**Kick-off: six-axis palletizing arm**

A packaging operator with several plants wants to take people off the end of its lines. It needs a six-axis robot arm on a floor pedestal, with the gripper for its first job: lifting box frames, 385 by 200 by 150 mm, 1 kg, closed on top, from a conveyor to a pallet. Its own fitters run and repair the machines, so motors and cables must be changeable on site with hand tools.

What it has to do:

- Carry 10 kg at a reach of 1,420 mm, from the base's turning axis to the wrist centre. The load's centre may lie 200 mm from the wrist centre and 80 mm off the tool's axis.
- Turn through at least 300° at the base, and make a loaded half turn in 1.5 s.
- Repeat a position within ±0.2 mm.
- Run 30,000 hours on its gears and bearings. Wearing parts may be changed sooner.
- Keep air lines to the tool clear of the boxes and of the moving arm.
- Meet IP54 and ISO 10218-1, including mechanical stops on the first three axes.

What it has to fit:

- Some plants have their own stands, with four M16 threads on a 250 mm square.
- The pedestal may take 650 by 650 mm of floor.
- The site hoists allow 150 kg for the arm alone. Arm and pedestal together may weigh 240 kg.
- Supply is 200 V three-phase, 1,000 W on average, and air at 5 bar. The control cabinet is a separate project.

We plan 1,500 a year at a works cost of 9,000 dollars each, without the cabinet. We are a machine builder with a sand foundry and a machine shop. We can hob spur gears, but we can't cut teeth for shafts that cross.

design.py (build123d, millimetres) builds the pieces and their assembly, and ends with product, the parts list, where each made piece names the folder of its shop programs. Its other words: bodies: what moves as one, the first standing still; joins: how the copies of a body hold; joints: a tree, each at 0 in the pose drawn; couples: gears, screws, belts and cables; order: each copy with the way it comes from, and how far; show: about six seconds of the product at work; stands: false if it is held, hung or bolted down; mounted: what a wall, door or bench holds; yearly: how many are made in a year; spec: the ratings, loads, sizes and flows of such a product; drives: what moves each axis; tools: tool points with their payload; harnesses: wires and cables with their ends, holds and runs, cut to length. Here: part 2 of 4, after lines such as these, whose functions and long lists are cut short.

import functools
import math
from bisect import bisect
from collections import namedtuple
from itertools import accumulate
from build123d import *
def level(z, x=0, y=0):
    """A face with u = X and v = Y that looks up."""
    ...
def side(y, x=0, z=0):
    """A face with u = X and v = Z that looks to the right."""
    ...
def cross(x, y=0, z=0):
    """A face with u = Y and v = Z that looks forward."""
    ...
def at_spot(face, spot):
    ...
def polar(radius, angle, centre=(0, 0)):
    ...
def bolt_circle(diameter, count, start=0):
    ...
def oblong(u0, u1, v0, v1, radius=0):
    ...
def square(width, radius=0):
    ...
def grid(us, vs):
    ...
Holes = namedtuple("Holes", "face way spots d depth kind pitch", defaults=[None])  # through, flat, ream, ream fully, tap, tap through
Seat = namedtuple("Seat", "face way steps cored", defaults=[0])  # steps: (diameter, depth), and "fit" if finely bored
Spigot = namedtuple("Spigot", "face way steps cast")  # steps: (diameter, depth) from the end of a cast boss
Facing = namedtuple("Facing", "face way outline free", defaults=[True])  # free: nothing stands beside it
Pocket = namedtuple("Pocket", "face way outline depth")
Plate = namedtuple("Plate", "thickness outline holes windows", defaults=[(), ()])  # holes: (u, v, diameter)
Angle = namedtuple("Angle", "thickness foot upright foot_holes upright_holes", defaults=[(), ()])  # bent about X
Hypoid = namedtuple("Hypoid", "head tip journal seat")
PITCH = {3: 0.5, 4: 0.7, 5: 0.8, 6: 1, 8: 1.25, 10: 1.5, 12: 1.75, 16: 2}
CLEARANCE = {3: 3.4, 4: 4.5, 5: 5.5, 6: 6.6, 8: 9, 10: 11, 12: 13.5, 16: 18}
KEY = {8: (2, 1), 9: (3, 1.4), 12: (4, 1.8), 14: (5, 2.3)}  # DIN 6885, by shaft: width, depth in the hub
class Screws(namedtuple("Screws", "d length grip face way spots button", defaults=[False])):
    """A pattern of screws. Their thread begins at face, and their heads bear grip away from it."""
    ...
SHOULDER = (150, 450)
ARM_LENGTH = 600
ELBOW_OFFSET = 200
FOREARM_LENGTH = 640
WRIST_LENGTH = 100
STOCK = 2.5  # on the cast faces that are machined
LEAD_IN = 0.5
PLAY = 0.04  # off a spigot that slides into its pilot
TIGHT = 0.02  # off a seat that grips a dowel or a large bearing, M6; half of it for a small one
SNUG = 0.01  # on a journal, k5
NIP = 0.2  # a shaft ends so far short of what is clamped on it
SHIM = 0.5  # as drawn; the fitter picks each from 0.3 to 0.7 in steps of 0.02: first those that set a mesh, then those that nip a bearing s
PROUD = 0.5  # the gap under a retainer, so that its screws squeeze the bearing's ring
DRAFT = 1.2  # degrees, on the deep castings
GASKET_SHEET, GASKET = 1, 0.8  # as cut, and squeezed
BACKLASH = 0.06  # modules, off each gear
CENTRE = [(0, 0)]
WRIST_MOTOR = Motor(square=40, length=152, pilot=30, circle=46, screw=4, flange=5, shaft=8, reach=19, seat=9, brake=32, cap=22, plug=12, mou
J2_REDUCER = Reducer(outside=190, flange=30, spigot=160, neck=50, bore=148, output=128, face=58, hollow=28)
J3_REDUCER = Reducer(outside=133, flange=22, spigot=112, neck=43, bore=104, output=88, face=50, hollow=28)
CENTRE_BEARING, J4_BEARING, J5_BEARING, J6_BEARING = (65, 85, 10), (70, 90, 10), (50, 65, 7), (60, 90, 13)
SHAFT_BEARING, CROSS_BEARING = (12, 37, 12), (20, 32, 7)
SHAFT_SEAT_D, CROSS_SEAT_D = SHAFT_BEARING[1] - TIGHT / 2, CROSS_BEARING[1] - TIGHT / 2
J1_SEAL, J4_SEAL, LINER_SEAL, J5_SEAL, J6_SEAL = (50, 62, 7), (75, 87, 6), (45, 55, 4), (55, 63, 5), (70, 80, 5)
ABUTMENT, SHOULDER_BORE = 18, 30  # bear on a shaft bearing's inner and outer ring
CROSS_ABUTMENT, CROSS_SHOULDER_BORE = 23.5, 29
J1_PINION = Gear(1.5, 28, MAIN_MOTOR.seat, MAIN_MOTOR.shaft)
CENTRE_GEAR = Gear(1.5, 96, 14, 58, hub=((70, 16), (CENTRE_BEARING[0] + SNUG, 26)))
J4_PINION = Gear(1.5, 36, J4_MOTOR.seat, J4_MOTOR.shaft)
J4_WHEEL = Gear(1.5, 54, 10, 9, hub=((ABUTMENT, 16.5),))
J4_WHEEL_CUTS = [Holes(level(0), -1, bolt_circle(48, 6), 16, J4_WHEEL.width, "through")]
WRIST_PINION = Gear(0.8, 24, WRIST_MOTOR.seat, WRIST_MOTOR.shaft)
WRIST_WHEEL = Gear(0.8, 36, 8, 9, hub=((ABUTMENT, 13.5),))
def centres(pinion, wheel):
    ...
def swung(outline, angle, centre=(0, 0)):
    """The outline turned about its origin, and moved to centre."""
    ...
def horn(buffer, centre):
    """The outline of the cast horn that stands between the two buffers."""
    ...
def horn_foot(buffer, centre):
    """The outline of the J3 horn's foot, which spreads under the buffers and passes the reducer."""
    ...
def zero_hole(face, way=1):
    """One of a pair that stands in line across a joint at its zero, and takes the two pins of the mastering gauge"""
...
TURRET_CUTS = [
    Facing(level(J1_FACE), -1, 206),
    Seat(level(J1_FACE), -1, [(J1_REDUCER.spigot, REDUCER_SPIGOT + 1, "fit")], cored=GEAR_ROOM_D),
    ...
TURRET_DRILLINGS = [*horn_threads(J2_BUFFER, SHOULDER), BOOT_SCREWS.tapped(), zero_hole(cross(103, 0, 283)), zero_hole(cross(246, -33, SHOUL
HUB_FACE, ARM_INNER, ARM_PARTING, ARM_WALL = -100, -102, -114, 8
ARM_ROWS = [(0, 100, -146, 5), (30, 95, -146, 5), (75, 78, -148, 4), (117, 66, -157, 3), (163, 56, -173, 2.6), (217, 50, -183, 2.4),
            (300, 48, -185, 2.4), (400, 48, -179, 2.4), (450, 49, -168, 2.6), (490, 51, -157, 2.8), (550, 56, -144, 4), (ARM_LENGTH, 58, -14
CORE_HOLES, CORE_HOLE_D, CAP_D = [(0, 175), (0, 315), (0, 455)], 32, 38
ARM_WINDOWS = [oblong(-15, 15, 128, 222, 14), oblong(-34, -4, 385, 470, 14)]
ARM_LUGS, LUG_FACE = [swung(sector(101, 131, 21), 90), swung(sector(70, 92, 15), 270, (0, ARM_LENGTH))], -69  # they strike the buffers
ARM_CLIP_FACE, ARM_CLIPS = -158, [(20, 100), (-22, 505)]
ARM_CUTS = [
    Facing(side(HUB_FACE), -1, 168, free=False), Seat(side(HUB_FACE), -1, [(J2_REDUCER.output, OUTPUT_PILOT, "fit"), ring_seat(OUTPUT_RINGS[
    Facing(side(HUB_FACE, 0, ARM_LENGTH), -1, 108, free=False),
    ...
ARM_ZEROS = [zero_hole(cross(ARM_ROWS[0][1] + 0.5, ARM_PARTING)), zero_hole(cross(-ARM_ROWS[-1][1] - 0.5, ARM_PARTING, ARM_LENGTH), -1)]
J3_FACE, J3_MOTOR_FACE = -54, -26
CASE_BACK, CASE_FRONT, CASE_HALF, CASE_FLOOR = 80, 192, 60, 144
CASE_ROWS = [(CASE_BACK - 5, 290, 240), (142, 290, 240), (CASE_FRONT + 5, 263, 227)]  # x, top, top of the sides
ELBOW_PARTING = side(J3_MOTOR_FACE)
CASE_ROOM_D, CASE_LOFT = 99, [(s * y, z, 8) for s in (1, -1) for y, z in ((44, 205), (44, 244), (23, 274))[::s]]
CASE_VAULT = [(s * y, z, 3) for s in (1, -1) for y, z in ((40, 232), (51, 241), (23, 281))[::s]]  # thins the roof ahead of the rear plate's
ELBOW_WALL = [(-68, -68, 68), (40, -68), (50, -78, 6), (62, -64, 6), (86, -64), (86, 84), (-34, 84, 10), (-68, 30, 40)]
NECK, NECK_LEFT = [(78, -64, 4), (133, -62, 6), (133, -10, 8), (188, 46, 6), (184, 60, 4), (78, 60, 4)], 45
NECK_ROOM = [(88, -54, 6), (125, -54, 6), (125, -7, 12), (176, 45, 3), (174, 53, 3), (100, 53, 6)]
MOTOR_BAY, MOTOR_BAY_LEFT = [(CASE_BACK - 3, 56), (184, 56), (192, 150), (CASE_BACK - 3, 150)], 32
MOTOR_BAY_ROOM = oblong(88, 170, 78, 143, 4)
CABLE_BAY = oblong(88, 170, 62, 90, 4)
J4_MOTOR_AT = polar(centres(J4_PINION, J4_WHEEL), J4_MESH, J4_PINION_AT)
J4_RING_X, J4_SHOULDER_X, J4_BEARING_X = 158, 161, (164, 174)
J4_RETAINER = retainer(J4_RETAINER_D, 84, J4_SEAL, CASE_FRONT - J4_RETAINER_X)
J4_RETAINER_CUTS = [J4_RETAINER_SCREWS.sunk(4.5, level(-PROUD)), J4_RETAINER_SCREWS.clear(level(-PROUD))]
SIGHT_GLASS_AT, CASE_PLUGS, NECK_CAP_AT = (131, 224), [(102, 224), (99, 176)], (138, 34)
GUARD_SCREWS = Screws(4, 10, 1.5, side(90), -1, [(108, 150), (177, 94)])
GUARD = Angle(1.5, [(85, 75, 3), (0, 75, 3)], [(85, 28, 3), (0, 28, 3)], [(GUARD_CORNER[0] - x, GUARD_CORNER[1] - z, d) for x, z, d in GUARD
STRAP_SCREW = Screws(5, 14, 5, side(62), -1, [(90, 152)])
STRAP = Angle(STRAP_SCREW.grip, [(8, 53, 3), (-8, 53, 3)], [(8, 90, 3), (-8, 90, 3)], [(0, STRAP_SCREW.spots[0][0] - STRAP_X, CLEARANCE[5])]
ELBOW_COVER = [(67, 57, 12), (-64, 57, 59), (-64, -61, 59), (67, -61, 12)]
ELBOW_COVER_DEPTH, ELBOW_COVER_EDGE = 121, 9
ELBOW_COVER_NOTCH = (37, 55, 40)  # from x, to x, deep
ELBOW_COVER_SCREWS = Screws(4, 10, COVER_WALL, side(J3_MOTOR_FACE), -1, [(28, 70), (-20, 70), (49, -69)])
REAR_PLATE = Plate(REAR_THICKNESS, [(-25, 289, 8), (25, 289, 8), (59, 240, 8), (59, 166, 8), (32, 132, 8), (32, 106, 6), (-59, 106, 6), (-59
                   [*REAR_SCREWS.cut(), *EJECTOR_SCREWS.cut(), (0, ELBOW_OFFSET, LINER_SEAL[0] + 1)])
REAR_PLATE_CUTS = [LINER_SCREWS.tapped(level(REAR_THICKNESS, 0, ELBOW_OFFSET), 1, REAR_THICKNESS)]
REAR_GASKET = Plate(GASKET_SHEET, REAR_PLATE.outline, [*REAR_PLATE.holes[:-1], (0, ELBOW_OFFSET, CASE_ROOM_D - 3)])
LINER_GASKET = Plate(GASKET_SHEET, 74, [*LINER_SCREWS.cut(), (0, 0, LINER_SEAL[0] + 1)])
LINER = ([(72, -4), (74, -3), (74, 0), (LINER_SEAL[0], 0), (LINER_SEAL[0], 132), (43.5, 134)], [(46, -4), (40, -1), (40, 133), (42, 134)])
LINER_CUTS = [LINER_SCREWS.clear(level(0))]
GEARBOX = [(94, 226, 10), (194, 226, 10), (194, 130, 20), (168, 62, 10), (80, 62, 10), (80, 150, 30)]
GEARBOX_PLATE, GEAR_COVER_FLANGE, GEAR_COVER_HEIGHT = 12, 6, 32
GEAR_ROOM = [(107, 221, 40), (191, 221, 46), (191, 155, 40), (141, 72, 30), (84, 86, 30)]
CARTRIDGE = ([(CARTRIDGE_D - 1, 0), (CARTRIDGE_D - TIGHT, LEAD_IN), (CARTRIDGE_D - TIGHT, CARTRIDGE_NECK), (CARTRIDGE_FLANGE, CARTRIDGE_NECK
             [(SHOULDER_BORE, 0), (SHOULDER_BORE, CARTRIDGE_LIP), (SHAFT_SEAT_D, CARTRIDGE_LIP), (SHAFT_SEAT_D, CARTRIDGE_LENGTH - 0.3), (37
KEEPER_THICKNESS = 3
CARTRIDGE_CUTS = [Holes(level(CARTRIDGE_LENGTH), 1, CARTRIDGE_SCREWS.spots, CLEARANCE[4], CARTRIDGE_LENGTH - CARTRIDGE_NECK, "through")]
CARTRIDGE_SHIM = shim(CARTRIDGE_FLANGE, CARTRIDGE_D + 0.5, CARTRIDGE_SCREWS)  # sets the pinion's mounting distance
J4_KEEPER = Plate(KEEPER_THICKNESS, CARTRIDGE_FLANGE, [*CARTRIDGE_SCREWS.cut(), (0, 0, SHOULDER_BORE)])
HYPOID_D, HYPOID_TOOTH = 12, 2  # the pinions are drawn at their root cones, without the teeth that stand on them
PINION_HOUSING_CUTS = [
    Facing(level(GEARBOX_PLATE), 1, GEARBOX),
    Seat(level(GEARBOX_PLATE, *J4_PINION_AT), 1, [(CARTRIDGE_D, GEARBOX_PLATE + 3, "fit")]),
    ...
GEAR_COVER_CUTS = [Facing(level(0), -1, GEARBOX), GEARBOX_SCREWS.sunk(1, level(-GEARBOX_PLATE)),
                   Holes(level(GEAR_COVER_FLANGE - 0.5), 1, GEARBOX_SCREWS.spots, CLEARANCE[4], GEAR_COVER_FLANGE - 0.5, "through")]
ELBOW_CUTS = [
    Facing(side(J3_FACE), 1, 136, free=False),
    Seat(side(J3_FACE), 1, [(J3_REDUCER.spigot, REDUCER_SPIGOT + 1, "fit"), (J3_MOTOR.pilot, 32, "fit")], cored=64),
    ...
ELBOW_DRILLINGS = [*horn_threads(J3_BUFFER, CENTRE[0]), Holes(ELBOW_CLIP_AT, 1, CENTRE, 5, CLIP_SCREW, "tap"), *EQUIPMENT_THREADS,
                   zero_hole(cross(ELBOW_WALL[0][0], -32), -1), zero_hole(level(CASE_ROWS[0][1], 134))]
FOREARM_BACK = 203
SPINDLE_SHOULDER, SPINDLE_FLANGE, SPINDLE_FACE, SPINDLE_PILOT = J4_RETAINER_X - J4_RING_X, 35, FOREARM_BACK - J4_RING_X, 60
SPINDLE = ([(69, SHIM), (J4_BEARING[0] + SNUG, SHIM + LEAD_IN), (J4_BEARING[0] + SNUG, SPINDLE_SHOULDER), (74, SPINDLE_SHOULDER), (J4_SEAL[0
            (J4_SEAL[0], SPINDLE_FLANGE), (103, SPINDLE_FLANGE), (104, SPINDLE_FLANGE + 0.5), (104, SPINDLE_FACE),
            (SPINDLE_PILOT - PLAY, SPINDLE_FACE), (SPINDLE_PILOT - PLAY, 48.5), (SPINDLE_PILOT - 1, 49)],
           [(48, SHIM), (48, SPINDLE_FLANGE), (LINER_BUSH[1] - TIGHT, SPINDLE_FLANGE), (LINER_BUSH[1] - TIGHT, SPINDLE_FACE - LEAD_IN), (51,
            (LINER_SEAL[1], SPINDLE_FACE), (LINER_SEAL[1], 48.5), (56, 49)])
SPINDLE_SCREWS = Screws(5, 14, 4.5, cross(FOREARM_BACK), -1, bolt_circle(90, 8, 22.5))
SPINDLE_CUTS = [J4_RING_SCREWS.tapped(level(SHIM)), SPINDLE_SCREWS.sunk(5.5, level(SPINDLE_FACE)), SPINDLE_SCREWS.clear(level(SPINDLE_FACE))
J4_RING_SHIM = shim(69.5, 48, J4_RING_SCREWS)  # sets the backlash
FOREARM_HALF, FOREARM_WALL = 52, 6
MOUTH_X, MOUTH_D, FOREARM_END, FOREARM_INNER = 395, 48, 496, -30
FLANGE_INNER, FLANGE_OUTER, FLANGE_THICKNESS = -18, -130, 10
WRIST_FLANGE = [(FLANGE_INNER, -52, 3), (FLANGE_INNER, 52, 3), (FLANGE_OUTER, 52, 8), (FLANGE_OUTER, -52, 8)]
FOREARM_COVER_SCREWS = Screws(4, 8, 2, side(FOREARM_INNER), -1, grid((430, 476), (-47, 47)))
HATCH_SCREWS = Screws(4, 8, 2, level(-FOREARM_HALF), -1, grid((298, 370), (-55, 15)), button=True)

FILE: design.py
HATCH = Plate(HATCH_SCREWS.grip, oblong(280, 388, -61, 21, 8), [*HATCH_SCREWS.cut(), (374, -20, 4)])  # with a drain hole
NOSE_BACK = -120
MOTOR_PLATE = FOREARM_LENGTH + NOSE_BACK - FOREARM_END
WRIST_INNER_SCREWS = Screws(6, 45, MOTOR_PLATE + FLANGE_THICKNESS, cross(FOREARM_END), 1, [(FLANGE_INNER - 6, z) for z in (-17, 17)])
WRIST_OUTER_SCREWS = Screws(6, 45, MOTOR_PLATE + FLANGE_THICKNESS, cross(NOSE_BACK), -1, [(FLANGE_OUTER + 6.5, z) for z in (-41, 41)])
DOWEL_D, WRIST_DOWEL, WRIST_DOWELS = 4, 36, [(-26, z) for z in (-42, 42)]
FOREARM_CUTS = [
    Facing(side(FOREARM_INNER), -1, oblong(MOUTH_X + 2, FOREARM_END - FLANGE_THICKNESS - 1, -66, 66, 10), free=False), FOREARM_COVER_SCREWS.tapped(),
    Facing(HATCH_SCREWS.face, -1, HATCH.outline), HATCH_SCREWS.tapped(through=FOREARM_WALL + 1),
    Facing(cross(FOREARM_BACK), -1, square(106)), Seat(cross(FOREARM_BACK), -1, [(SPINDLE_PILOT, 5, "fit")], cored=54), SPINDLE_SCREWS.tapped(),
    Facing(cross(FOREARM_END), 1, WRIST_FLANGE), WRIST_INNER_SCREWS.tapped(through=FLANGE_THICKNESS), Holes(cross(FOREARM_END), 1, WRIST_DOWELS, DOWEL_D, 7, "ream"),
    Holes(cross(FOREARM_END), 1, WRIST_OUTER_SCREWS.spots, CLEARANCE[6], FLANGE_THICKNESS, "through")]
FOREARM_ZERO = zero_hole(level(FOREARM_HALF, 213))

# ---- Wrist drive, from the wrist centre
PINION_Y = -95
J6_PINION_Y = PINION_Y - HYPOID_TOOTH - 0.5  # each pinion's teeth pass clear of the other's ring
PINION_SPOTS, WRIST_MESHES = [(PINION_Y, 24), (J6_PINION_Y, -16)], (-5, -10)  # J5, J6: the pinions, and the directions to their motors
WRIST_MOTOR_SPOTS = [polar(centres(WRIST_PINION, WRIST_WHEEL), mesh, spot) for mesh, spot in zip(WRIST_MESHES, PINION_SPOTS)]
WRIST_MOTOR_X = NOSE_BACK - MOTOR_PLATE
WRIST_GEAR_X = WRIST_MOTOR_X + WRIST_MOTOR.reach
WRIST_MOTOR_SCREWS = Screws(4, 12, WRIST_MOTOR.flange, cross(WRIST_MOTOR_X), -1, [polar(WRIST_MOTOR.circle / 2, a, spot) for spot in WRIST_MOTOR_SPOTS for a in (45, 225)])
WRIST_PINION_SCREWS = end_screw(WRIST_MOTOR.shaft, 8, cross(WRIST_GEAR_X), 1)._replace(spots=WRIST_MOTOR_SPOTS)
WRIST_WHEEL_SCREWS = end_screw(WRIST_WHEEL.bore, 10, cross(WRIST_GEAR_X - WRIST_WHEEL.width), -1)._replace(spots=PINION_SPOTS)
MOTOR_PLATE_SCREWS = Screws(5, 25, 17, cross(NOSE_BACK), -1, [(-40, z) for z in (-32, 32)])
KEEPER_SCREWS = Screws(4, 12, KEEPER_THICKNESS, cross(NOSE_BACK), -1, grid((PINION_Y - 15, PINION_Y + 15), (-36, 4, 42)), button=True)
KEEPER_OUTLINE = oblong(PINION_Y - 20.5, PINION_Y + 20.5, -41.5, 47.5, 5.5)
KEEPER_NOTCH = swung([(0, -9, 3), (-3.5, 0, 6), (0, 9, 3)], 0, (KEEPER_OUTLINE[1][0], WRIST_MOTOR_SPOTS[1][1]))  # clears the screw on the J6 motor's shaft
KEEPER = Plate(KEEPER_THICKNESS, [*KEEPER_OUTLINE[:2], *KEEPER_NOTCH, *KEEPER_OUTLINE[2:]], [*KEEPER_SCREWS.cut(), *((*spot, SHOULDER_BORE) for spot in PINION_SPOTS)])
PINION_BORE = 72
PINION_JOURNAL = PINION_BORE - 2 * SHIM  # one shim sets the mounting distance, and the other closes the stack under the keeper
SPACER_LENGTH = PINION_JOURNAL - 2 * SHAFT_BEARING[2]  # both spacers are ground together, so that the matched bearings keep their preload
OUTER_SPACER, INNER_SPACER = spacer(SHAFT_BEARING[1] - 0.1, 32, SPACER_LENGTH), spacer(16, 12.3, SPACER_LENGTH)
J5_HYPOID = Hypoid(head=12, tip=28, journal=PINION_JOURNAL, seat=WRIST_WHEEL.hub[0][1])
J6_HYPOID = J5_HYPOID._replace(head=25, tip=38)
MOTOR_PLATE_CUTS = [
    Pocket(level(MOTOR_PLATE), 1, oblong(PINION_Y - 21.5, PINION_Y + 21.5, -42.5, 48.5, 6.5), 6),
    Pocket(level(MOTOR_PLATE), 1, oblong(-51, -32, -23, 23, 6.5), MOTOR_PLATE - 3),
    *(Holes(level(MOTOR_PLATE), 1, PINION_SPOTS, d, depth, "flat") for d, depth in ((33, 14.5), (16, 18))),
    *(Seat(level(MOTOR_PLATE, *spot), 1, [(WRIST_MOTOR.pilot, MOTOR_PLATE + 1, "fit")]) for spot in WRIST_MOTOR_SPOTS),
    *(Holes(level(MOTOR_PLATE), 1, s.spots, CLEARANCE[s.d], MOTOR_PLATE, "through") for s in (WRIST_INNER_SCREWS, WRIST_OUTER_SCREWS, MOTOR_PLATE_SCREWS)),
    Holes(level(MOTOR_PLATE), 1, WRIST_DOWELS, DOWEL_D, MOTOR_PLATE + 1, "ream"), WRIST_MOTOR_SCREWS.tapped(level(0)),
    MOTOR_PLATE_SCREWS.sunk(MOTOR_PLATE - MOTOR_PLATE_SCREWS.grip, level(MOTOR_PLATE))]

# ---- Wrist housing
NOSE_INNER, NOSE_OUTER, NOSE_FLOOR, NOSE_HALF = -55, -120, -78, 52
NOSE_PARTING = side(PINION_Y)
NOSE_OUTLINE = [(x, s * z, radius) for s in (-1, 1) for x, z, radius in ((NOSE_BACK + 2, 51.5, 0), (-60, 49, 100), (-10, NOSE_HALF, 0), (NOSE_HALF, NOSE_HALF, NOSE_HALF))[::-s]]
NOSE_FLANGE = oblong(NOSE_BACK - STOCK - 1, NOSE_BACK + FLANGE_THICKNESS + STOCK + 0.5, -53, 53, 3)
NOSE_ROOM_D = 89
NOSE_POCKET = oblong(-72, -60, -42, 42, 5)  # cored for lightness, and the gear room's air space
J5_RING_Y, J5_BEARING_Y, J5_RETAINER_D = -80, (-61, -68), 88
J5_RETAINER = retainer(J5_RETAINER_D, 60.5, J5_SEAL, NOSE_INNER - J5_BEARING_Y[0])
J5_RETAINER_SCREWS = Screws(3, 10, PROUD + 2.5, side(J5_BEARING_Y[0] - PROUD), -1, bolt_circle(76, 8, 22.5))
J5_RETAINER_CUTS = [J5_RETAINER_SCREWS.sunk(3.5, level(-PROUD), 1), J5_RETAINER_SCREWS.clear(level(-PROUD), 1)]
NOSE_COVER_SCREWS = Screws(3, 10, GASKET + 3, side(NOSE_OUTER), 1, bolt_circle(95.5, 6), button=True)
NOSE_COVER = Plate(3, 103, NOSE_COVER_SCREWS.cut())
NOSE_GASKET = Plate(GASKET_SHEET, NOSE_COVER.outline, [*NOSE_COVER.holes, (0, 0, NOSE_ROOM_D - 3)])
NOSE_PLUGS = [Holes(level(way * NOSE_HALF, 0, -104), way, CENTRE, PLUG_D, PLUG_LENGTH, "tap through", PLUG_PITCH) for way in (1, -1)]  # grease in and out
NOSE_DRILLINGS = [*NOSE_PLUGS, zero_hole(level(NOSE_HALF, 0, -68))]
NOSE_CUTS = [
    Facing(side(NOSE_OUTER), 1, oblong(NOSE_BACK + 2 * FLANGE_THICKNESS + 2, 62, -62, 62, 10), free=False),
    Seat(side(NOSE_OUTER), 1, [(NOSE_ROOM_D, NOSE_FLOOR - NOSE_OUTER)], cored=82), NOSE_COVER_SCREWS.tapped(),
    Facing(side(NOSE_INNER), -1, oblong(NOSE_BACK + FLANGE_THICKNESS + STOCK, 62, -62, 62, 10), free=False),
    Seat(side(NOSE_INNER), -1, [(J5_RETAINER_D, NOSE_INNER - J5_BEARING_Y[0] + PROUD, "fit"), (J5_BEARING[1] - TIGHT, NOSE_INNER - J5_BEARING_Y[1] + J5_BEARING[2], "fit"),
                                (61, NOSE_INNER - NOSE_FLOOR + 1)], cored=55), J5_RETAINER_SCREWS.tapped(),
    Facing(cross(NOSE_BACK), -1, WRIST_FLANGE),
    *(Seat(cross(NOSE_BACK, *spot), -1, [(SHAFT_SEAT_D, PINION_BORE, "fit"), (20, 92)]) for spot in PINION_SPOTS),
    KEEPER_SCREWS.tapped(), WRIST_OUTER_SCREWS.tapped(), MOTOR_PLATE_SCREWS.tapped(through=FLANGE_THICKNESS + STOCK),
    Holes(cross(NOSE_BACK), -1, WRIST_DOWELS, DOWEL_D - TIGHT, 6, "ream"), Holes(cross(NOSE_BACK), -1, WRIST_INNER_SCREWS.spots, CLEARANCE[6], FLANGE_THICKNESS, "through"),
    Holes(cross(NOSE_BACK + FLANGE_THICKNESS + STOCK), 1, WRIST_INNER_SCREWS.spots, 14, STOCK, "flat")]

# ---- Wrist body, cross shaft and flange
WRIST_HALF, WRIST_CORNER, WRIST_BACK, WRIST_FOOT, WRIST_RING_D, WRIST_ROOM_D, WRIST_FLOOR = 50, -33, -54, -65, 106, 86, -48
WRIST_SECTION = [(-57, -57), (-30, -57), (-30, -46), (60, -46), (60, -30), (-30, -30), (-30, 60), (-57, 60)]  # y, z, as cast
TRUNNION_END = J5_RING_Y + SHIM
TRUNNION = Spigot(side(TRUNNION_END), 1, [(J5_BEARING[0] + SNUG, WRIST_BACK - TRUNNION_END)], cast=152)
CROSS_BEARING_Y = (-52, TRUNNION_END + SHIM + CROSS_BEARING[2])
CROSS_SPACING = CROSS_BEARING_Y[0] - CROSS_BEARING[2] - CROSS_BEARING_Y[1]
CROSS_SPACER, CROSS_OUTER_SPACER = spacer(CROSS_ABUTMENT, 20.5, CROSS_SPACING), spacer(CROSS_BEARING[1] - 0.1, CROSS_SHOULDER_BORE, CROSS_SPACING)
SLEEVE_LENGTH, SLEEVE_BORE = WRIST_BACK - J5_BEARING_Y[0], J5_BEARING[0] - 2 * TIGHT  # the hardened track of the J5 seal
SEAL_SLEEVE = ([(J5_SEAL[0], 0), (J5_SEAL[0], SLEEVE_LENGTH - 1), (J5_SEAL[0] - 1, SLEEVE_LENGTH)], [(51, 0), (SLEEVE_BORE, LEAD_IN), (SLEEVE_BORE, SLEEVE_LENGTH)])
J5_RING = [(50 + PLAY, -4.5), (55, -4.5), (55, -1), (86, -1), (86, 9), (62, 9), (57, 4), (CROSS_SHOULDER_BORE, 4), (CROSS_SHOULDER_BORE, 0), (50 + PLAY, 0)]
J5_RING_SCREWS = Screws(4, 14, SHIM + 4, side(TRUNNION_END), 1, bolt_circle(41, 8))
J5_RING_SHIM = shim(49.5, CROSS_SHOULDER_BORE, J5_RING_SCREWS)
J6_RING_Y, J6_WEB, J6_CIRCLE = J6_PINION_Y - HYPOID_D / 2 - HYPOID_TOOTH, 5, 12.5
J6_HUB = TRUNNION_END - J6_RING_Y
J6_RING = [(0, 0), (0, J6_WEB), (54, J6_WEB), (56, 4), (56, -HYPOID_TOOTH), (38, -HYPOID_TOOTH), (36, -1), (25, -1), (25, 1 - J6_HUB),
           (CROSS_ABUTMENT, -J6_HUB), (20 + PLAY, -J6_HUB), (20 + PLAY, 0)]
J6_RING_SCREWS = Screws(4, 14, SHIM + J6_WEB, side(J6_RING_Y + SHIM), 1, [*bolt_circle(J6_CIRCLE, 2, 36), *bolt_circle(J6_CIRCLE, 2, -36)])
J6_DOWEL, J6_DOWELS = 12, bolt_circle(J6_CIRCLE, 2, 90)  # spring dowels: they pass the torque without play, and take up the scatter of the holes
J6_RING_SHIM = shim(19.6, 0, J6_RING_SCREWS, [(*spot, DOWEL_D + 0.3) for spot in J6_DOWELS])
MITRE_MODULE, MITRE_TEETH, MITRE_FACE, MITRE_PLAY = 2, 40, 7, 0.008  # play: on each flank
MITRE_BACK, MITRE_WEB, CROWN_BACK = 44, 5, 50
MITRE_SCREWS = Screws(3, 10, SHIM + MITRE_WEB, side(-MITRE_BACK - SHIM), -1, bolt_circle(32, 8))
MITRE_SHIM = shim(40, 10.5, MITRE_SCREWS)
CROWN_SCREWS = Screws(3, 14, 7, level(-CROWN_BACK), 1, bolt_circle(53, 6))
# The V-ring is 40 inside and 9 wide when free; it is drawn nearly as fitted
V_RING, V_RING_Z = [(44.8, 0), (55, 0), (55, 4), (50, 4.4), (56, 6.6), (55.4, 7.3), (48, 5), (44.8, 5)], WRIST_CORNER - 7
CROSS_FLANGE, CROSS_SHOULDER, CROSS_END = 4.5, -CROSS_BEARING_Y[0] - MITRE_BACK - SHIM, -J6_RING_Y - MITRE_BACK - 2 * SHIM
CROSS_SHAFT = ([(9, -3.5), (10 - PLAY, -3), (10 - PLAY, 0), (MITRE_SHIM.outline, 0), (MITRE_SHIM.outline, CROSS_FLANGE), (CROSS_ABUTMENT, CROSS_FLANGE),
                (CROSS_ABUTMENT, CROSS_SHOULDER), (CROSS_BEARING[0] + SNUG, CROSS_SHOULDER), (CROSS_BEARING[0] + SNUG, CROSS_END - LEAD_IN), (19.4, CROSS_END)], [])
CROSS_SHAFT_CUTS = [J6_RING_SCREWS.tapped(level(CROSS_END)), Holes(level(CROSS_END), 1, J6_DOWELS, DOWEL_D, J6_DOWEL - J6_RING_SCREWS.grip, "ream"),
                    MITRE_SCREWS.tapped(level(0), through=CROSS_FLANGE)]
J6_BEARING_Z = -CROWN_BACK - J6_BEARING[2]
RETAINER_SPIGOT = J6_BEARING_Z - WRIST_FOOT  # it presses the halves of the outer ring together
RETAINER_SCREWS = Screws(3, 12, PROUD + 5, level(WRIST_FOOT), -1, bolt_circle(97.5, 8, 22.5))
RETAINER = ([(104, -9), (WRIST_RING_D, -8), (WRIST_RING_D, -PROUD), (J6_BEARING[1] - 2 * PLAY, -PROUD), (J6_BEARING[1] - 2 * PLAY, RETAINER_SPIGOT - 0.3), (89.4, RETAINER_SPIGOT)],
            [(81, -9), (J6_SEAL[1], -8.5), (J6_SEAL[1], -3), (77, -3), (77, 1), (82, 1), (82, RETAINER_SPIGOT)])
RETAINER_CUTS = [RETAINER_SCREWS.sunk(3.5, level(0)), RETAINER_SCREWS.clear(level(0))]
FLANGE_BORE = 40
TOOL_FLANGE = ([(76, 0), (78, 1), (78, 5), (83, 6), (83, 25), (J6_SEAL[0], 25), (J6_SEAL[0], 35.5), (68, 37), (J6_BEARING[0] + SNUG, 37),
                (J6_BEARING[0] + SNUG, 49), (59, 50 - NIP), (46 - PLAY, 50 - NIP), (46 - PLAY, 69.5), (45, 70)],
               [(41, 0), (FLANGE_BORE, 0.5), (FLANGE_BORE, 68.5), (43, 70)])
ADAPTER_HEIGHT = 10
ADAPTER = ([(57, 0), (58, 0.5), (58, ADAPTER_HEIGHT), (FLANGE_BORE - PLAY, ADAPTER_HEIGHT), (FLANGE_BORE - PLAY, 13.5), (39, 14)], [(30, 0), (30, 11), (36, 14)])
GRIPPER_THICKNESS = 6
GRIPPER_Z = -WRIST_LENGTH - ADAPTER_HEIGHT - GRIPPER_THICKNESS
TOOL_SCREWS = Screws(4, 25, ADAPTER_HEIGHT + GRIPPER_THICKNESS, level(-WRIST_LENGTH), -1, bolt_circle(49, 6, 30))
TOOL_DOWEL, TOOL_DOWEL_AT = 20, polar(24.5, 0)
TOOL_FLANGE_CUTS = [TOOL_SCREWS.tapped(level(0)), Holes(level(0), -1, [TOOL_DOWEL_AT], DOWEL_D - TIGHT, 6, "ream"), CROWN_SCREWS.tapped(level(50 - NIP))]
TOOL_FLANGE_ZERO = zero_hole(cross(42, 0, 17))
ADAPTER_CUTS = [Holes(level(0), -1, TOOL_SCREWS.spots, CLEARANCE[4], ADAPTER_HEIGHT, "through"), Holes(level(0), -1, [TOOL_DOWEL_AT], DOWEL_D, ADAPTER_HEIGHT + 1, "ream")]
WRIST_SIDE_SCREWS = Screws(3, 8, 1.5, side(WRIST_CORNER), -1, [*(polar(46.5, a) for a in (20, 65, 115)), (46, -22), (-46, -22)])
WRIST_TOP_SCREWS = Screws(3, 8, 1.5, level(WRIST_CORNER), 1, [polar(46.5, a) for a in (0, 90, 180)], button=True)
WRIST_LEG = [(WRIST_HALF, WRIST_HALF - WRIST_CORNER, WRIST_HALF), (-WRIST_HALF, WRIST_HALF - WRIST_CORNER, WRIST_HALF)]
WRIST_COVER = Angle(1.5, WRIST_LEG, WRIST_LEG, [(u, v - WRIST_CORNER, d) for u, v, d in [*WRIST_TOP_SCREWS.cut(), (0, 0, 48)]],
                    [(u, v - WRIST_CORNER, d) for u, v, d in WRIST_SIDE_SCREWS.cut()])
WRIST_TURNING = [Facing(side(TRUNNION_END), 1, 62), TRUNNION,
                 Seat(side(TRUNNION_END), 1, [(CROSS_SEAT_D, CROSS_BEARING_Y[0] - TRUNNION_END, "fit"), (CROSS_SHOULDER_BORE, WRIST_FLOOR - TRUNNION_END + 1)])]
WRIST_CUTS = [
    Facing(level(WRIST_FOOT), -1, WRIST_RING_D), Seat(level(WRIST_FOOT), -1, [(J6_BEARING[1] - TIGHT, RETAINER_SPIGOT + J6_BEARING[2], "fit")], cored=WRIST_ROOM_D),
    RETAINER_SCREWS.tapped(), Facing(level(WRIST_CORNER), 1, oblong(-62, 62, WRIST_SECTION[-2][0], 62, 10), free=False),
    Facing(side(WRIST_CORNER), -1, oblong(-62, 62, WRIST_CORNER, 62, 10), free=False), Holes(side(WRIST_FLOOR), -1, CENTRE, MITRE_SHIM.outline + 3, 2, "flat")]
WRIST_DRILLINGS = [J5_RING_SCREWS.tapped(), WRIST_TOP_SCREWS.tapped(), WRIST_SIDE_SCREWS.tapped(), zero_hole(cross(WRIST_HALF, -49)), zero_hole(cross(WRIST_RING_D / 2, 0, -58))]

# ---- Gripper and its load
STEMS, STEM_THREAD, STEM_NUT = grid((-122, 122), (-50, 50)), 12, (18, 6)
BRANCHES, BRANCH_THREAD = [(-108, 0), (108, 0)], 10
CUP_Z, STEM_TOP = -197, -72
# The sprung stems are drawn solid at their working length
STEM = [(2.5, 12), (6, 12), (6, 44), (STEM_THREAD, 44), (STEM_THREAD, 98), (7, 98), (7, 104), (11, 104), (11, 116), (9, 116), (9, STEM_TOP - CUP_Z), (2.5, STEM_TOP - CUP_Z)]
CUP = [(60, 0), (60, 1), (16, 6), (14, 8), (18, 10), (18, 18), (6, 18), (6, 12), (3, 12), (3, 4), (14, 4), (54, 0)]
GROMMET = [(9, -2), (34, -2), (34, 0), (30.5, 0), (30.5, 5), (29, 6), (12, 6), (9, 4)]
GRIPPER_PLATE = Plate(GRIPPER_THICKNESS, [(s * x, s * y, 8) for s in (1, -1) for x, y in ((-135, -63), (-96, -63), (-80, -34), (80, -34), (96, -63), (135, -63))],
                      [(0, 0, 30), *((*spot, STEM_THREAD + 0.5) for spot in STEMS)])
GRIPPER_PLATE_CUTS = [Holes(level(0), -1, TOOL_SCREWS.spots, CLEARANCE[4], GRIPPER_THICKNESS, "through"),
                      Holes(level(0), -1, [TOOL_DOWEL_AT], DOWEL_D + 0.2, GRIPPER_THICKNESS, "through"),
                      Holes(level(0), -1, BRANCHES, BRANCH_THREAD, GRIPPER_THICKNESS, "tap through", 1)]
FRAME_SIZE, FRAME_WALL = (385, 200, 150), 5


# ---- Features


def segments(outline):
    """The lines (start, end) and arcs (start, end, centre, counterclockwise) of an outline."""
    corners = []
    for k, corner in enumerate(outline):
        before, here, after = (Vector(*c[:2]) for c in (outline[k - 1], corner, outline[(k + 1) % len(outline)]))
        radius = corner[2] if len(corner) > 2 else 0
        back, ahead = (before - here).normalized(), (after - here).normalized()
        half = math.acos(max(-1, min(1, back.dot(ahead)))) / 2
        if radius > 0:
            run = radius / math.tan(half)
            corners.append((here + back * run, here + ahead * run, here + (back + ahead).normalized() * (radius / math.sin(half)), back.cross(ahead).Z < 0))
        else:
            corners.append((here, here))
    found = []
    for corner, following in zip(corners, corners[1:] + corners[:1]):
        found += [s for s in (corner, (corner[1], following[0])) if (s[1] - s[0]).length > 1e-6]
    return found


def inset(outline, by):
    """The outline drawn in all round."""
    if not isinstance(outline, list):
        return outline - 2 * by
    points = [Vector(*c[:2]) for c in outline]
    hand = math.copysign(1, sum(a.cross(b).Z for a, b in zip(points, points[1:] + points[:1])))
    drawn = []
    for k, corner in enumerate(outline):
        a, b = (points[k] - points[k - 1]).normalized(), (points[(k + 1) % len(points)] - points[k]).normalized()
        point = points[k] + Vector(-a.Y - b.Y, a.X + b.X) * (hand * by / (1 + a.dot(b)))
        radius = corner[2] if len(corner) > 2 else 0
        drawn.append((point.X, point.Y, radius and max(radius - by * math.copysign(1, hand * a.cross(b).Z), 0)))
    return drawn


def sketch(outline, face=Plane.XY):
    with BuildSketch(face) as drawn:
        if isinstance(outline, list):
            with BuildLine():
                for start, end, *arc in segments(outline):
                    if arc:
                        ThreePointArc(start, arc[0] + ((start + end) / 2 - arc[0]).normalized() * (start - arc[0]).length, end)
                    else:
                        Line(start, end)
            make_face()
        else:
            Circle(outline / 2)
    return drawn.sketch


def pad(outline, face, height, mode=Mode.ADD):
    extrude(sketch(outline, face), abs(height), dir=face.z_dir * math.copysign(1, height), mode=mode)


def cushion(outline, face, height, radius, angle=0):
    """A pad whose far edges are rounded."""
    with BuildPart() as block:
        if angle:
            drafted(outline, face, height, angle=angle)
        else:
            pad(outline, face, height)
        fillet(block.edges().group_by(Axis(face.origin, face.z_dir * height))[-1], radius)
    add(block.part)


def blend(rows, mode=Mode.ADD, ruled=True):
    """A loft through (outline, face) rows."""
    loft([sketch(*row) for row in rows], ruled=ruled, mode=mode)


def drafted(outline, face, height, mode=Mode.ADD, angle=1.5):
    blend([(outline, face), (inset(outline, abs(height) * math.tan(math.radians(angle))), face.offset(height))], mode)


def parted(outline, parting, near, far, mode=Mode.ADD):
    """A block with draft on both sides of a parting face."""
    blend([(inset(outline, abs(height) * math.tan(math.radians(DRAFT))), parting.offset(height)) for height in (near, 0, far)], mode)


def turned(profile, face=Plane.XY, mode=Mode.ADD):
    section = Plane(face.origin, face.x_dir, -face.y_dir)
    revolve(sketch([(d / 2, z) for d, z in profile], section), Axis(face.origin, face.z_dir), mode=mode)


def polygon(across_flats, sides, radius=0):
    return [(*polar(across_flats / 2 / math.cos(math.pi / sides), (k + 0.5) * 360 / sides), radius) for k in range(sides)]


def drilled(holes):
    """The drill that opens these holes, and the depth of its full diameter."""
    pitch = holes.pitch or PITCH.get(holes.d)
    if holes.kind.startswith("tap"):
        return round(holes.d - pitch + 0.01, 1), holes.depth + 2 * pitch * (holes.kind == "tap")
    return (round(holes.d - 0.2, 1), holes.depth + (holes.kind == "ream")) if "ream" in holes.kind else (holes.d, holes.depth)


def cut_profile(cut):
    """What a round cut takes away, as (diameter, depth under its face)."""
    if isinstance(cut, Holes):
        drill, deep = drilled(cut)
        point = [(drill, cut.depth), (drill, deep), (0, deep + 0.3 * drill)] if cut.kind in ("tap", "ream", "ream fully") else [(0, cut.depth)]
        return [(0, 0), (cut.d, 0), (cut.d, cut.depth), *dict.fromkeys(point)]
    outside = isinstance(cut, Spigot)
    rim, top = cut.cast + 2 if outside else 0, 0
    profile = [(rim, 0)]
    for d, depth, *fit in cut.steps:
        profile += [(d + LEAD_IN * (-2 if outside else 2), top), (d, top + LEAD_IN)] if fit or outside else [(d, top)]
        profile.append((d, top := depth))
    return profile + [(rim, top)]

def machine(cuts):
    for cut in cuts:
        if isinstance(cut, Facing):
            pad(inset(cut.outline, -4 * cut.free), cut.face, cut.way * (STOCK + 2), Mode.SUBTRACT)
        elif isinstance(cut, Pocket):
            pad(cut.outline, cut.face, -cut.way * cut.depth, Mode.SUBTRACT)
        else:
            tool = make_round([(d, -cut.way * depth) for d, depth in cut_profile(cut)])
            add([at_spot(cut.face, spot).location * tool for spot in getattr(cut, "spots", CENTRE)], mode=Mode.SUBTRACT)


def pierce(holes, face, depth):
    for u, v, d in holes:
        pad(d, at_spot(face, (u, v)), depth, Mode.SUBTRACT)


def make_round(profile, cuts=()):
    with BuildPart() as piece:
        turned(profile)
        machine(cuts)
    return piece.part


def make_turned(profiles, cuts=()):
    """A lathe piece from its outer and inner profile, both from the bottom up."""
    outer, inner = profiles
    return make_round(outer + (inner[::-1] or [(0, outer[-1][1]), (0, outer[0][1])]), cuts)


def make_plate(plate, cuts=()):
    with BuildPart() as piece:
        pad(plate.outline, Plane.XY, plate.thickness)
        pierce(plate.holes, Plane.XY, plate.thickness)
        for window in plate.windows:
            pad(window, Plane.XY, plate.thickness, Mode.SUBTRACT)
        machine(cuts)
    return piece.part


def make_angle(angle, cuts=()):
    """Sheet with one square bend along X, of one thickness' radius: the foot runs along Y and the upright along Z."""
    t = angle.thickness
    first, last = angle.foot[0][0], angle.foot[-1][0]
    with BuildPart() as piece:
        pad([(0, 0, 2 * t), (3 * t, 0), (3 * t, t), (t, t, t), (t, 3 * t), (0, 3 * t)], cross(last), first - last)
        pad([(first, 2 * t), *angle.foot, (last, 2 * t)], level(0), t)
        pad([(first, 2 * t), *angle.upright, (last, 2 * t)], side(0), -t)
        pierce(angle.foot_holes, level(0), t)
        pierce(angle.upright_holes, side(0), -t)
        machine(cuts)
    return piece.part


def make_casting(body, room, cuts):
    with BuildPart() as piece:
        add(body)
        add(room, mode=Mode.SUBTRACT)
        machine(cuts)
    return piece.part


def gear_blank(gear):
    tip, top = gear.module * (gear.teeth + 2), gear.width
    outer = [(tip, 0), (tip, top)]
    for d, height in gear.hub:
        outer += [(d, top), (d, top := height)]
    if gear.hub:
        outer[-1:] = [(outer[-1][0], top - 0.3), (outer[-1][0] - 0.6, top)]
    return outer, [(gear.bore + 0.6, 0), (gear.bore, 0.3), (gear.bore, top - 0.3), (gear.bore + 0.6, top)]


def make_gear(gear, cuts=()):
    """A 20 degree involute spur gear with a tooth, and its keyway, on +X."""
    pitch, pressure = gear.module * gear.teeth / 2, math.radians(20)
    base, root, beyond = pitch * math.cos(pressure), pitch - 1.25 * gear.module, pitch + 1.1 * gear.module
    flank = []
    for k in range(6):
        radius = root + (beyond - root) * k / 5
        roll = math.acos(min(base / radius, 1))
        tooth = (math.pi / 2 - BACKLASH) / gear.teeth + math.tan(pressure) - pressure - math.tan(roll) + roll
        flank.append((radius, math.degrees(tooth)))
    with BuildPart() as piece:
        add(make_turned(gear_blank(gear), cuts))
        with BuildSketch(mode=Mode.PRIVATE) as gap:
            with BuildLine():
                near = Spline([polar(r, a) for r, a in flank])
                far = Spline([polar(r, 360 / gear.teeth - a) for r, a in flank])
                Line(near @ 0, far @ 0)
                Line(near @ 1, far @ 1)
            make_face()
        with BuildSketch():
            with PolarLocations(0, gear.teeth):
                add(gap.sketch)
        extrude(amount=gear.width, dir=(0, 0, 1), mode=Mode.SUBTRACT)
        if gear.bore in KEY:
            width, depth = KEY[gear.bore]
            pad(oblong(0, gear.bore / 2 + depth, -width / 2, width / 2), Plane.XY, 2 * gear.width, Mode.SUBTRACT)
    return piece.part


def arm_section(height, half, outer, fullness, inner, widest=ARM_PARTING):
    """The upper arm's D-shaped section. Both sides lean in from the parting line, for draft."""
    edges = []
    for depth, power in ((inner - widest, 6), (outer - widest, fullness)):
        lean = min(0.05 * abs(depth), 0.6 * half)
        fine = []
        for k in range(401):
            cos, rise = math.cos(k * math.pi / 400), math.sin(k * math.pi / 400) ** (2 / power) * (0 < k < 400)
            fine.append(Vector((half - lean * rise) * math.copysign(abs(cos) ** (2 / power), cos), widest + depth * rise, height))
        run = [0, *accumulate((b - a).length for a, b in zip(fine, fine[1:]))]
        spots = [(bisect(run, s := run[-1] * k / 12) - 1, s) for k in range(1, 12)]
        points = [fine[0], *(fine[i] + (fine[i + 1] - fine[i]) * ((s - run[i]) / (run[i + 1] - run[i])) for i, s in spots), fine[-1]]
        ways = [Vector(-lean, way * depth, 0).normalized() * min(run[-1] / 12, 1.5 * abs(depth)) for way in (1, -1)]
        edges.append(Edge.make_spline(points, ways, parameters=list(range(13)), scale=False))
    return Wire(edges)


def even(rows, count):
    """Rows at even steps, on curves that pass through the given ones and never overshoot them."""
    steps = [math.hypot(b[0] - a[0], b[1] - a[1]) for a, b in zip(rows, rows[1:])]
    rates = [[(v - u) / h for u, v in zip(a, b)] for a, b, h in zip(rows, rows[1:], steps)]
    slopes = [rates[0], *([2 * p * q / (p + q) if p * q > 0 else 0 for p, q in zip(a, b)] for a, b in zip(rates, rates[1:])), rates[-1]]
    spread = []
    for i in range(count):
        s, k = i * sum(steps) / (count - 1), 0
        while k < len(steps) - 1 and s > steps[k]:
            s, k = s - steps[k], k + 1
        t, h = s / steps[k], steps[k]
        spread.append([(1 + 2 * t) * (1 - t) ** 2 * a + t * (1 - t) ** 2 * h * p + t * t * (3 - 2 * t) * b + t * t * (t - 1) * h * q
                       for a, b, p, q in zip(rows[k], rows[k + 1], slopes[k], slopes[k + 1])])
    return spread


def hub_rows(row, way):
    """Rows that close the arm in a half circle beyond a joint."""
    height, radius, outer, fullness = row
    rows = []
    for f in (0.12, 0.2, 0.3, 0.4, 0.5, 0.6, 0.7, 0.8, 0.87, 0.93, 0.97, 0.99):
        thick = 1 - 1.3 * (1 - f) ** 4
        rows.append((height + way * radius * math.sqrt(1 - f * f), radius * f, ARM_PARTING + (outer - ARM_PARTING) * thick, fullness,
                     ARM_PARTING + (ARM_INNER - ARM_PARTING) * thick))
    return rows[::-way]


# ---- Made pieces. A casting's body carries its machining stock, and its room runs out into the core prints.


def make_floor_plate():
    return make_plate(FLOOR_PLATE)


def make_column():
    return make_plate(Plate(COLUMN_LENGTH, COLUMN_D, [(0, 0, COLUMN_D - 2 * COLUMN_WALL)]), [COLUMN_DRAIN])


def make_rib():
    return make_plate(RIB)


def make_top_plate():
    return make_plate(TOP_PLATE._replace(thickness=TOP_FACE), TOP_PLATE_CUTS)


def base_body():
    with BuildPart() as body:
        cushion(square(FOOT_WIDTH, 16), level(-STOCK), FOOT_HEIGHT + STOCK, 1.5, angle=1.5)
        blend([(square(width, corner), level(z)) for z, width, corner in BASE_ROWS])
        drafted(oblong(BASE_BACK - 2 * STOCK - 0.5, -40, -BASE_PAD[0] / 2 - 3, BASE_PAD[0] / 2 + 3, 5), level(FOOT_HEIGHT - 2), BASE_PAD[1] - FOOT_HEIGHT + 2, angle=1.2)
        drafted(square(*BASE_ROWS[-1][1:]), level(BASE_TOP), STOCK, angle=20)
    return body.part


def base_room():
    with BuildPart() as room:
        blend([(square(width, corner), level(z)) for z, width, corner in BASE_ROOM])
        drafted(44, level(BASE_DECK - 10), 55)
        pad(BASE_WINDOW, cross(-50), -100)
    return room.part


def make_base():
    return make_casting(base_body(), base_room(), BASE_CUTS + BASE_DRILLINGS)


def box_body():
    with BuildPart() as body:
        drafted(BOX_OUTLINE, level(STOCK), -BOX_DEPTH - 2 * STOCK)
    return body.part


def box_room():
    with BuildPart() as room:
        drafted(inset(BOX_OUTLINE, BOX_WALL), level(15), -BOX_DEPTH - 30)
        for screws, boss in ((BOX_SCREWS, 20), (PANEL_SCREWS, 13)):
            pierce([(*spot, boss) for spot in screws.spots], level(15), -BOX_DEPTH - 30)
    return room.part


def make_connector_box():
    return make_casting(box_body(), box_room(), BOX_CUTS)


def make_box_gasket():
    return make_plate(BOX_GASKET)


def make_connector_plate():
    return make_plate(CONNECTOR_PLATE, CONNECTOR_PLATE_CUTS)


def make_cable_shelf():
    return make_angle(SHELF)


def make_battery_board():
    length, width, thickness = BOARD_SIZE
    return make_plate(Plate(thickness, oblong(-length / 2, length / 2, -width / 2, width / 2), [(*spot, 3.2) for spot in BOARD_HOLES]))


def make_cable_tube():
    return make_turned(CABLE_TUBE, CABLE_TUBE_CUTS)


def make_stop_post():
    with BuildPart() as piece:
        pad(STOP_POST.outline, side(STOP_POST.thickness / 2), STOP_POST.thickness)
        pad(STOP_PLAN, level(-5), 90, Mode.INTERSECT)
        machine(STOP_POST_CUTS)
    return piece.part


def turret_body():
    with BuildPart() as body:
        turned(TURRET_PROFILE)
        drafted(J1_MOTOR_PAD, level(TURRET_PARTING), DECK + STOCK - TURRET_PARTING)
        drafted(J1_MOTOR_PAD, level(TURRET_PARTING), -24, angle=10)
        drafted(BRACKET_PAD, level(TURRET_PARTING), DECK + STOCK - TURRET_PARTING)
        drafted(STOP_LUG, level(307), -33)
        cushion(SHOULDER_WALL, side(J2_FACE), J2_FACE - J2_MOTOR_FACE, 5)
        pad(J2_REDUCER.outside + 1, side(J2_FACE + 10, *SHOULDER), 10 + STOCK)
        pad(square(98, 10), side(J2_MOTOR_FACE, *SHOULDER), -STOCK)
        pad(SHOULDER_RIB, cross(SHOULDER_RIB_X[0]), SHOULDER_RIB_X[1] - SHOULDER_RIB_X[0])
        pad(24, EYEBOLT_AT.offset(STOCK), -20)
        pad(horn(J2_BUFFER, SHOULDER), side(J2_FACE + 6), J2_FACE + 6 - HORN_END)
        pad(16, side(DECK_FLAT, *COVER_RIM_SCREW.spots[0]), 14)
    return body.part


def turret_room():
    with BuildPart() as room:
        turned([(0, J1_FACE - 25), (GEAR_ROOM_D + 2, J1_FACE - 25), (GEAR_ROOM_D, GEAR_ROOM_TOP), (50, GEAR_ROOM_TOP), (48, DECK + 20), (0, DECK + 20)])
        pad(74, side(J2_MOTOR_FACE + 10, *SHOULDER), 45)
    return room.part


def make_turret():
    return make_casting(turret_body(), turret_room(), TURRET_CUTS + TURRET_DRILLINGS)


def make_centre_gear():
    return make_gear(CENTRE_GEAR, CENTRE_GEAR_CUTS)


def make_j1_pinion():
    return make_gear(J1_PINION)


def make_turret_bracket():
    return make_angle(TURRET_BRACKET)


def make_cover_stay():
    return make_angle(COVER_STAY, COVER_STAY_CUTS)


def shell_rows(outline, rows, wall):
    """Rows of a cover's outside, or with a wall, of the room inside it, which runs out past the rim."""
    steps = [(rows[0][0] - bool(wall), wall), (rows[1][0] - 0.2 * wall, rows[1][1] + wall), (rows[2][0] - 0.6 * wall, rows[2][1] + 0.8 * wall),
             (rows[3][0] - wall, rows[3][1] + 0.3 * wall)]
    return [(inset(outline, by), side(y)) for y, by in steps]


def shoulder_cover_body(wall=0):
    rim, *edge = shell_rows(SHOULDER_COVER, SHOULDER_COVER_ROWS, wall)
    with BuildPart() as body:
        blend([rim, edge[0]])
        blend(edge, ruled=False)
        blend([edge[-1], (inset(SHOULDER_COVER_FACE, wall / 2), side(SHOULDER_COVER_TOP - wall))])
    return body.part


def shoulder_cover_trim():
    """All that lies beyond the shoulder cover's stepped rim."""
    rim, slot = SHOULDER_COVER_RIM, CLEARANCE[4] / 2
    with BuildPart() as trim:
        pad([(300, rim[0][1]), *rim[1:-1], (-260, rim[-1][1]), (-260, -100), (300, -100)], level(240), 420)
        pad([(140, -60), (128, DECK_FLAT, 105), (-128, DECK_FLAT, 95), (-140, -60)], level(240), 120)
        pad([(12, -slot - 0.4), (-slot, -slot, 2), (-slot, slot, 2), (12, slot + 0.4)], at_spot(STAY_AT.offset(1), COVER_ROOF_SCREW.spots[0]), -80)
    return trim.part


def shoulder_cover_lugs():
    (x, low), (_, high) = COVER_FRONT_SCREWS.spots
    (u, v), = COVER_RIM_SCREW.spots
    with BuildPart() as lugs:
        pad([(x - 14, low - 10), (x + 9, low - 10, 6), (x + 9, high + 10, 6), (x - 14, high + 10)], COVER_FRONT_SCREWS.face, -COVER_WALL)
        pad([(u - 12, v + 16.5), (u - 9, v - 8, 7), (u + 9, v - 8, 7), (u + 12, v + 16.5)], COVER_RIM_SCREW.face, -COVER_WALL)
        machine([COVER_FRONT_SCREWS.clear(), COVER_RIM_SCREW.clear()])
    return lugs.part


def make_shoulder_cover():
    with BuildPart() as piece:
        add(shoulder_cover_body())
        add(shoulder_cover_body(COVER_WALL), mode=Mode.SUBTRACT)
        add(shoulder_cover_trim(), mode=Mode.SUBTRACT)
        add(shoulder_cover_lugs())
    return piece.part


@functools.cache
def arm_body():
    rows = [*hub_rows(ARM_ROWS[0], -1), *((*row, ARM_INNER) for row in ARM_ROWS), *hub_rows(ARM_ROWS[-1], 1)]
    rise = HUB_FACE + STOCK - ARM_PARTING
    with BuildPart() as body:
        add(Solid.make_loft([arm_section(*row) for row in even(rows, 48)]))
        drafted(160, side(ARM_PARTING + 2), 2 - rise)
        drafted(100, side(ARM_PARTING + 2, 0, ARM_LENGTH), 2 - rise)
        for lug in ARM_LUGS:
            drafted(lug, side(ARM_INNER - 6), ARM_INNER - 6 - LUG_FACE)
        for spot in ARM_CLIPS:
            drafted(20, side(ARM_PARTING - 14, *spot), ARM_PARTING - 14 - ARM_CLIP_FACE, angle=3)
    return body.part


def arm_room():
    rows = [(height, half - ARM_WALL, outer + ARM_WALL, fullness, ARM_INNER - ARM_WALL, ARM_PARTING - 6) for height, half, outer, fullness in ARM_ROWS[3:10]]
    return Solid.make_loft([arm_section(*row) for row in even(rows, 16)])


def arm_openings():
    with BuildPart() as room:
        for spot in CORE_HOLES:
            drafted(27, side(ARM_PARTING - 2, *spot), -34)
        for window in ARM_WINDOWS:
            drafted(window, side(-132), 72, angle=1)
        for height, d in ((0, 70), (ARM_LENGTH, 40)):
            drafted(d, side(HUB_FACE + 15, 0, height), 75, angle=0.5)
    return room.part


def make_upper_arm():
    with BuildPart() as piece:
        add(arm_body())
        add(arm_room(), mode=Mode.SUBTRACT)
        for opening in arm_openings().solids():
            add(opening, mode=Mode.SUBTRACT)
        machine(ARM_CUTS + ARM_ZEROS)
    return piece.part


def case_outline(top, shoulder):
    """Its top and its floor lean in from the parting, and its right side has stock."""
    right = -CASE_HALF - STOCK
    return [(-29, top, 8), (26, top - 1.3, 8), (CASE_HALF, shoulder, 8), (CASE_HALF, 166, 8), (46, CASE_FLOOR + 1, 6), (J3_MOTOR_FACE, CASE_FLOOR - 2),
            (right, CASE_FLOOR - 1), (right, shoulder, 8)]


def elbow_body():
    right = CASE_HALF + J3_MOTOR_FACE
    with BuildPart() as body:
        blend([(case_outline(top, shoulder), cross(x)) for x, top, shoulder in CASE_ROWS])
        parted(oblong(CASE_BACK - STOCK - 1, CASE_FRONT + STOCK + 1, 100, 320), ELBOW_PARTING, -90, 40, Mode.INTERSECT)
        parted(MOTOR_BAY, ELBOW_PARTING, J3_MOTOR_FACE - MOTOR_BAY_LEFT, right + STOCK)
        cushion(NECK, ELBOW_PARTING, J3_MOTOR_FACE - NECK_LEFT, 2, DRAFT)
        drafted(NECK, ELBOW_PARTING, right, angle=DRAFT)
        drafted(ELBOW_WALL, ELBOW_PARTING, J3_MOTOR_FACE - J3_FACE, angle=DRAFT)
        drafted(J3_REDUCER.outside + 1, side(J3_FACE), STOCK)
        drafted(square(86, 10), side(J3_MOTOR_FACE), -STOCK)
        drafted(horn(J3_BUFFER, CENTRE[0]), side(J3_FACE + 1), J3_FACE + 1 - HORN_END, angle=DRAFT)
        drafted(horn_foot(J3_BUFFER, CENTRE[0]), side(J3_FACE + 1), 12, angle=DRAFT)  # ends 1 mm short of the milled seats
        for screws, d in ((GUARD_SCREWS, 14), (STRAP_SCREW, 15)):
            for spot in screws.spots:
                drafted(d, side(MOTOR_BAY_LEFT - 2, *spot), MOTOR_BAY_LEFT - 2 - screws.face.origin.Y, angle=DRAFT)
    return body.part


def elbow_room():
    with BuildPart() as room:
        turned([(0, CASE_BACK - 20), (CASE_ROOM_D, CASE_BACK - 20), (CASE_ROOM_D, J4_SHOULDER_X), (80, J4_SHOULDER_X), (80, CASE_FRONT + 20), (0, CASE_FRONT + 20)],
               cross(0, 0, ELBOW_OFFSET))
        cushion(CASE_LOFT, cross(CASE_BACK - 20), 86, 5)
        cushion(CASE_VAULT, cross(CASE_BACK + 15), 46, 2)
        pad(MOTOR_BAY_ROOM, side(MOTOR_BAY_LEFT + 10), 115)
        cushion(CABLE_BAY, side(MOTOR_BAY_LEFT - 75), -85, 3)
        cushion(NECK_ROOM, side(NECK_LEFT - 118), -110, 2.5)
        pad(26, side(NECK_LEFT + 10, *NECK_CAP_AT), 22)
        pad(64, side(J3_MOTOR_FACE + 10), 50)
    return room.part


def make_elbow_housing():
    return make_casting(elbow_body(), elbow_room(), ELBOW_CUTS + ELBOW_DRILLINGS)


def elbow_cover_body(wall=0):
    with BuildPart() as body:
        cushion(inset(ELBOW_COVER, wall), side(J3_MOTOR_FACE), wall - ELBOW_COVER_DEPTH, ELBOW_COVER_EDGE - wall, DRAFT)
    return body.part


def elbow_cover_trim():
    """All that lies beyond the elbow cover's rim, with the notch for the motor's wires."""
    start, end, depth = ELBOW_COVER_NOTCH
    with BuildPart() as trim:
        pad(square(300), side(J3_MOTOR_FACE), 80)
        pad([(start - 1, J3_MOTOR_FACE - 1), (start, J3_MOTOR_FACE + depth, 6), (end, J3_MOTOR_FACE + depth, 6), (end + 1, J3_MOTOR_FACE - 1)], level(40), 110)
    return trim.part


def elbow_cover_lugs():
    with BuildPart() as lugs:
        for x, z in ELBOW_COVER_SCREWS.spots:
            pad(oblong(x - 7, x + 7, *sorted((z * 0.6, z + math.copysign(6, z))), 5), ELBOW_COVER_SCREWS.face, -COVER_WALL)
        pad(inset(ELBOW_COVER, COVER_WALL / 2), ELBOW_COVER_SCREWS.face, -COVER_WALL, Mode.SUBTRACT)
        machine([ELBOW_COVER_SCREWS.clear()])
    return lugs.part


def make_elbow_cover():
    with BuildPart() as piece:
        add(elbow_cover_body())
        add(elbow_cover_body(COVER_WALL), mode=Mode.SUBTRACT)
        add(elbow_cover_trim(), mode=Mode.SUBTRACT)
        add(elbow_cover_lugs())
    return piece.part


def make_rear_plate():
    return make_plate(REAR_PLATE, REAR_PLATE_CUTS)


def make_rear_gasket():
    return make_plate(REAR_GASKET)


def make_liner_gasket():
    return make_plate(LINER_GASKET)


def make_cable_liner():
    return make_turned(LINER, LINER_CUTS)


def make_motor_guard():
    return make_angle(GUARD)


def make_cable_stay():
    return make_angle(STRAP)


def pinion_housing_body():
    with BuildPart() as body:
        drafted(GEARBOX, level(-STOCK), GEARBOX_PLATE + 2 * STOCK)
    return body.part


def pinion_housing_room():
    with BuildPart() as room:
        drafted(44, level(GEARBOX_PLATE + STOCK, *J4_MOTOR_AT), -GEARBOX_PLATE - 2 * STOCK, angle=2)
    return room.part


def make_j4_pinion_housing():
    return make_casting(pinion_housing_body(), pinion_housing_room(), PINION_HOUSING_CUTS)


def make_j4_pinion_cartridge():
    return make_turned(CARTRIDGE, CARTRIDGE_CUTS)


def make_cartridge_shim():
    return make_plate(CARTRIDGE_SHIM)


def make_j4_keeper():
    return make_plate(J4_KEEPER)


def gear_cover_body():
    with BuildPart() as body:
        drafted(GEARBOX, level(-STOCK), GEAR_COVER_FLANGE + STOCK)
        cushion(inset(GEAR_ROOM, -4.5), level(-STOCK), GEAR_COVER_HEIGHT + STOCK, 7, angle=2)
    return body.part


def gear_cover_room():
    with BuildPart() as room:
        cushion(GEAR_ROOM, level(-STOCK), GEAR_COVER_HEIGHT + STOCK - 5, 3, angle=2)
    return room.part


def make_j4_gear_cover():
    return make_casting(gear_cover_body(), gear_cover_room(), GEAR_COVER_CUTS)


def make_j4_pinion():
    return make_gear(J4_PINION)


def make_j4_wheel():
    return make_gear(J4_WHEEL, J4_WHEEL_CUTS)


def make_j4_spindle():
    return make_turned(SPINDLE, SPINDLE_CUTS)


def make_j4_retainer():
    return make_turned(J4_RETAINER, J4_RETAINER_CUTS)


def make_j4_ring_shim():
    return make_plate(J4_RING_SHIM)


def forearm_outline(right, chamfer, left=FOREARM_HALF):
    """Eight sides; the two upright ones are roofed from the middle, for draft."""
    half = [(left, 0), (left - 1, 27, 10), (left - 26, FOREARM_HALF, 10), (right + chamfer, FOREARM_HALF, 10), (right + 1, FOREARM_HALF - chamfer, 10), (right, 0)]
    return half + [(y, -z, r) for y, z, r in half[-2:0:-1]]
